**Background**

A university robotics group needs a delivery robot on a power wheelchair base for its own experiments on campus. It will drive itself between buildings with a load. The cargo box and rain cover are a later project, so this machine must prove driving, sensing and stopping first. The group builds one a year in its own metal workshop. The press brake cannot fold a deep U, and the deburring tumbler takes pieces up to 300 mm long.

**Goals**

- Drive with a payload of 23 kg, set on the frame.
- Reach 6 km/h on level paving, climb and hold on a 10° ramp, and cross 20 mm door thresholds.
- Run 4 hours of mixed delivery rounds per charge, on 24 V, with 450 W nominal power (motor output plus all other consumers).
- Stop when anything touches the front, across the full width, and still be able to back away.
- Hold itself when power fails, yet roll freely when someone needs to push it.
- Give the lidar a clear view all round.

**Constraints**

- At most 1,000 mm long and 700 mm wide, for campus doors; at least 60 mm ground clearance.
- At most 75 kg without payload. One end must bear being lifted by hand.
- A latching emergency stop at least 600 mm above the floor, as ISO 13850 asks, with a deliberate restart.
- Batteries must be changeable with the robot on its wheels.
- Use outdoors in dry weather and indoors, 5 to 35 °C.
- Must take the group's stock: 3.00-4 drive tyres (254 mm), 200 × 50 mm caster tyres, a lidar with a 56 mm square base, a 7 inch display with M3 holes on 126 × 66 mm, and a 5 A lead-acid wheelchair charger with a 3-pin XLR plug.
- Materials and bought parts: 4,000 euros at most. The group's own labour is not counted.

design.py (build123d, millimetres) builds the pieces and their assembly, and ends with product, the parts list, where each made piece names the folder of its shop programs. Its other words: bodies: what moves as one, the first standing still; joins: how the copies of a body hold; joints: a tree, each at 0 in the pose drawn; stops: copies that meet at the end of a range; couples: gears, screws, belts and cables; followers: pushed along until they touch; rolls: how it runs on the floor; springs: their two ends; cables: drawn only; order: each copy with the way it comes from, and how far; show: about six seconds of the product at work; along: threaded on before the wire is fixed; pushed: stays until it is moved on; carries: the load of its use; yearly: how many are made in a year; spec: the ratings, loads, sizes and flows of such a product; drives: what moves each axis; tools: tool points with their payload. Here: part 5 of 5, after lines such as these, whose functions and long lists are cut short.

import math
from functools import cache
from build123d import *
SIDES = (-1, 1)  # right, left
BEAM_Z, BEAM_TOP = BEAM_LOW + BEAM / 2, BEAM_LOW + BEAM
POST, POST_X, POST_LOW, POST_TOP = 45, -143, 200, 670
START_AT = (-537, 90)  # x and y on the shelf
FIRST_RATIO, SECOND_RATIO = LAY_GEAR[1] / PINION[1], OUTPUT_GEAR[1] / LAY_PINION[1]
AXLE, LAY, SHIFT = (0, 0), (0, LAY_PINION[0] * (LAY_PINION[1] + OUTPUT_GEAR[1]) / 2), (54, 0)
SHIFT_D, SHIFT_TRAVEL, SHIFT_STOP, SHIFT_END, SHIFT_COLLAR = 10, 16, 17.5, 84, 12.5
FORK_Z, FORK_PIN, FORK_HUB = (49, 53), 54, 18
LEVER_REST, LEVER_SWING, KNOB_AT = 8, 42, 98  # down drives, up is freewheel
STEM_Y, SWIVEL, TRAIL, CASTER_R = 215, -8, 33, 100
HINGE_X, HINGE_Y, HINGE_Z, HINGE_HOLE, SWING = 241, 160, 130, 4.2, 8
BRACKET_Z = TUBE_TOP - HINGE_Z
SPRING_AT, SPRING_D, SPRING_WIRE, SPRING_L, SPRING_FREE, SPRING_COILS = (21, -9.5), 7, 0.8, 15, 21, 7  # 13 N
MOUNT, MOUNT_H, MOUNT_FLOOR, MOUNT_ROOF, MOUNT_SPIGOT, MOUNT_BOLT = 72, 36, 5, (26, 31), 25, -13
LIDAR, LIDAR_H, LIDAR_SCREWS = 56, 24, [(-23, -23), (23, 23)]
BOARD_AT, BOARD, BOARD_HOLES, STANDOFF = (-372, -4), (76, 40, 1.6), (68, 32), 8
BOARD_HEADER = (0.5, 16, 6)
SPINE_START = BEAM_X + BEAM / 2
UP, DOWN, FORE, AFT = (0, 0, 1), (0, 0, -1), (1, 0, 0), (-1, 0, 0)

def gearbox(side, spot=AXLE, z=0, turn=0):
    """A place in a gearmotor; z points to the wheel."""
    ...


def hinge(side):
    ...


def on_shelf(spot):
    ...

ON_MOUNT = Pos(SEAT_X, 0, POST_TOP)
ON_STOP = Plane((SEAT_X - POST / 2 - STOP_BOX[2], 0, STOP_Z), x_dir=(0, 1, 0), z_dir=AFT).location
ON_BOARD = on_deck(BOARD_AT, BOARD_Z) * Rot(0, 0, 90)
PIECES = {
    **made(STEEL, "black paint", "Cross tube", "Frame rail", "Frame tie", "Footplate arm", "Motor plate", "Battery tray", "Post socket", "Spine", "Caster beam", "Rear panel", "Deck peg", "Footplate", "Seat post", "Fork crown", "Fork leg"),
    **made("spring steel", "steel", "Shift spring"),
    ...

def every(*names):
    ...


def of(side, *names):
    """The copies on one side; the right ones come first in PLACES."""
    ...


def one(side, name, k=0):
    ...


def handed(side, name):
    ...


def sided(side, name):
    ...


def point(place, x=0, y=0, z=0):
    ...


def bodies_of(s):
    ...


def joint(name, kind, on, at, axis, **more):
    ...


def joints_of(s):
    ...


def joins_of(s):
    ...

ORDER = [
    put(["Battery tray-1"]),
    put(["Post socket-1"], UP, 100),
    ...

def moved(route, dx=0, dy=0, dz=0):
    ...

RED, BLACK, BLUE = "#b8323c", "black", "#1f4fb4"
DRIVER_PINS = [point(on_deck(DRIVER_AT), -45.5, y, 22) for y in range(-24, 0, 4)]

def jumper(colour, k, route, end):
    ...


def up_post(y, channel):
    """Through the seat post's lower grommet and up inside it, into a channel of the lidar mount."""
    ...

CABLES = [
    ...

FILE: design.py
    *(jumper(colour, k + 6, [(-391, -10 + 2.5 * k, 392)], point(ON_BOARD, BOARD_HEADER[0] + 2.54 * (k - 2.5), BOARD_HEADER[1], BOARD[2])) for k, colour in enumerate((BLACK, "#2e9a62", "#e6d23c", "#f08a28", "white", BLUE))),
    *(jumper(colour, k + 12, moved([(-360, 6, 410), (-325, -14, 396), (-308, -19, 380)], 0, 4 * k, 0), DRIVER_PINS[k]) for k, colour in enumerate(("#e6d23c", "white", "#8a5ab4"))),
    *(jumper(colour, k + 15, [*moved([(-351, 20, 416), (-318, 28, 430), (-262, 26, 430), (-210, 12, 410)], k, 1.5 * k, -k), (-186, 2 * k - 1, 398), *up_post(2 * k - 1, 8 + 2 * k), *(point(ON_MOUNT, x, 9 + 2 * k, z) for x, z in ((-15, 13), (-30, 16.5), (-43, 22), (-46.5, 32), (-40, 40.5)))], point(ON_MOUNT, -LIDAR / 2, 10 + 2 * k, MOUNT_H + 6)) for k, colour in enumerate(("#e6d23c", "#2e9a62", "white", "#8a5ab4"))),
]

# Screws in tapped metal are set with threadlocker, which also seals the through threads of the gear cases. The lids are closed with
# flange sealant over a fill of grease. None of these is drawn
product = {
    "name": "Delivery robot on a power wheelchair base",
    "yearly": 1,
    "pieces": PIECES,
    "bodies": {"chassis": ["Cross tube-1"], **bodies_of(-1), **bodies_of(1), "lidar": ["Lidar head-1"], "stop button": ["Stop head-1"], "start button": ["Start cap-1"]},
    "joins": [
        *joins_of(-1),
        *joins_of(1),
        *([*pair, "weld"] for pair in (("Post socket-1", "Battery tray-1"), ("Spine-1", "Post socket-1"), ("Caster beam-1", "Spine-1"), ("Rear panel-1", "Caster beam-1"), ("Deck peg-1", "Spine-1"))),
        ["Breaker saddle-1", "Drive cover-1", "glue"],
        ["Loom clip-1", "Post socket-1", "glue"],
        ["Loom clip-2", "Spine-1", "glue"],
        ["Heavy clip-1", "Spine-1", "glue"],
        ["Heavy clip-2", "Post socket-1", "glue"],
        ["Precharge resistor-1", "Bypass diode-1", "solder"],
        ["Tape patch-1", "Footplate-1", "glue"],
        *([copy, "Footplate-1", "glue"] for copy in every("Freewheel sign")),
        *([copy, "Stop box-1", "press"] for copy in every("Stop insert")),  # knurled, and melted in
    ],
    "joints": [
        *joints_of(-1),
        *joints_of(1),
        joint("lidar", "hinge", "chassis", point(ON_MOUNT, z=MOUNT_H), UP),
        joint("stop button", "slide", "chassis", point(ON_STOP), FORE, range=[0, 5], holds_by=["Stop head-1", "Stop body-1"]),
        joint("start button", "slide", "chassis", point(on_shelf(START_AT)), DOWN, range=[0, 2.5]),
    ],

    "stops": [
        {"joint": sided(s, name), "at": at, "between": between}
        for s in SIDES
        for name, at, between in (
            ("freewheel", 0, [one(s, "Shift fork"), handed(s, "gear case")]),
            ("freewheel", SHIFT_STOP, [one(s, "Shift rail"), handed(s, "gear lid")]),
            ("lever", 0, [one(s, "Freewheel lever"), handed(s, "lever gate")]),
            ("lever", LEVER_SWING, [one(s, "Freewheel lever"), handed(s, "lever gate")]),
            ("bumper", 0, of(s, "Bumper holder", "Bumper bracket")),
            ("bumper", SWING, of(s, "Bumper holder", "Bumper bracket")),
        )
    ],
    "couples": [
        couple
        for s in SIDES
        for couple in (
            {"follows": sided(s, "layshaft"), "drive": sided(s, "wheel"), "ratio": -SECOND_RATIO, "between": of(s, "Layshaft", "Output gear")},
            {"follows": sided(s, "rotor"), "drive": sided(s, "layshaft"), "ratio": -FIRST_RATIO, "between": of(s, "Motor pinion", "Lay gear")},
        )
    ],
    "followers": [
        follower
        for s in SIDES
        for follower in (
            {"joint": sided(s, "freewheel"), "between": [one(s, "Freewheel lever"), handed(s, "lever gate")], "toward": -1},
            {"joint": sided(s, "output gear"), "between": of(s, "Output gear", "Shift fork"), "pushed": True},
            {"joint": sided(s, "switch"), "between": of(s, "Switch plunger", "Trip screw"), "toward": 1},
        )
    ],
    "springs": [
        spring
        for s in SIDES
        for spring in (
            {"copy": one(s, "Bumper spring"), "from": ["chassis", point(hinge(s), *SPRING_AT, BRACKET_Z)], "to": [sided(s, "bumper"), point(hinge(s), *SPRING_AT, BRACKET_Z + SPRING_L)]},
            {"copy": one(s, "Shift spring"), "from": ["chassis", point(gearbox(s, SHIFT))], "to": [sided(s, "freewheel"), point(gearbox(s, SHIFT, FORK_Z[0]))]},
        )
    ],
    "drives": [
        *({"joint": sided(s, "wheel"), "by": of(s, "Motor shell", "Motor armature"), "rated": 11.5, "peak": 26, "speed": 3800 * 6 / FIRST_RATIO / SECOND_RATIO, "brake": True} for s in SIDES),
        {"joint": "lidar", "by": ["Lidar base-1", "Lidar head-1"], "rated": 0.01, "peak": 0.02, "speed": 3600},
    ],
    # No cargo box is fitted; the rated load of one is put on the spine that would carry it
    "tools": [{"on": "Spine-1", "at": [(SPINE_START + POST_X) / 2, 0, BEAM_TOP], "payload_kg": 23}],
    "rolls": {"along": list(FORE), "wheels": [[sided(s, name), one(s, tyre)] for name, tyre in (("wheel", "Drive tyre"), ("caster", "Caster tyre")) for s in SIDES]},
    "carries": [{"on": ["Spine-1"], "newtons": 230}],
    # Supply rails, drivers and the stop circuit are listed under Electrics, above CABLES.
    "cables": CABLES,
    "order": ORDER,
    "show": [
        {"move": {"right swivel": -SWIVEL, "left swivel": -SWIVEL, "lidar": 360}, "seconds": 0.6},
        {"move": {"roll": 500, "lidar": 1440}, "seconds": 2, "steady": True},
        {"move": {"right bumper": SWING, "left bumper": SWING, "lidar": 1620}, "seconds": 0.4},
        {"move": {"right bumper": 0, "left bumper": 0, "right swivel": 180 - SWIVEL, "left swivel": -180 - SWIVEL, "lidar": 2160}, "seconds": 1},
        {"move": {"roll": 0, "lidar": 3240}, "seconds": 2, "steady": True},
    ],
    "spec": {"grams": 65000, "volts": 24, "watts": 450, "run_hours": 4},
}
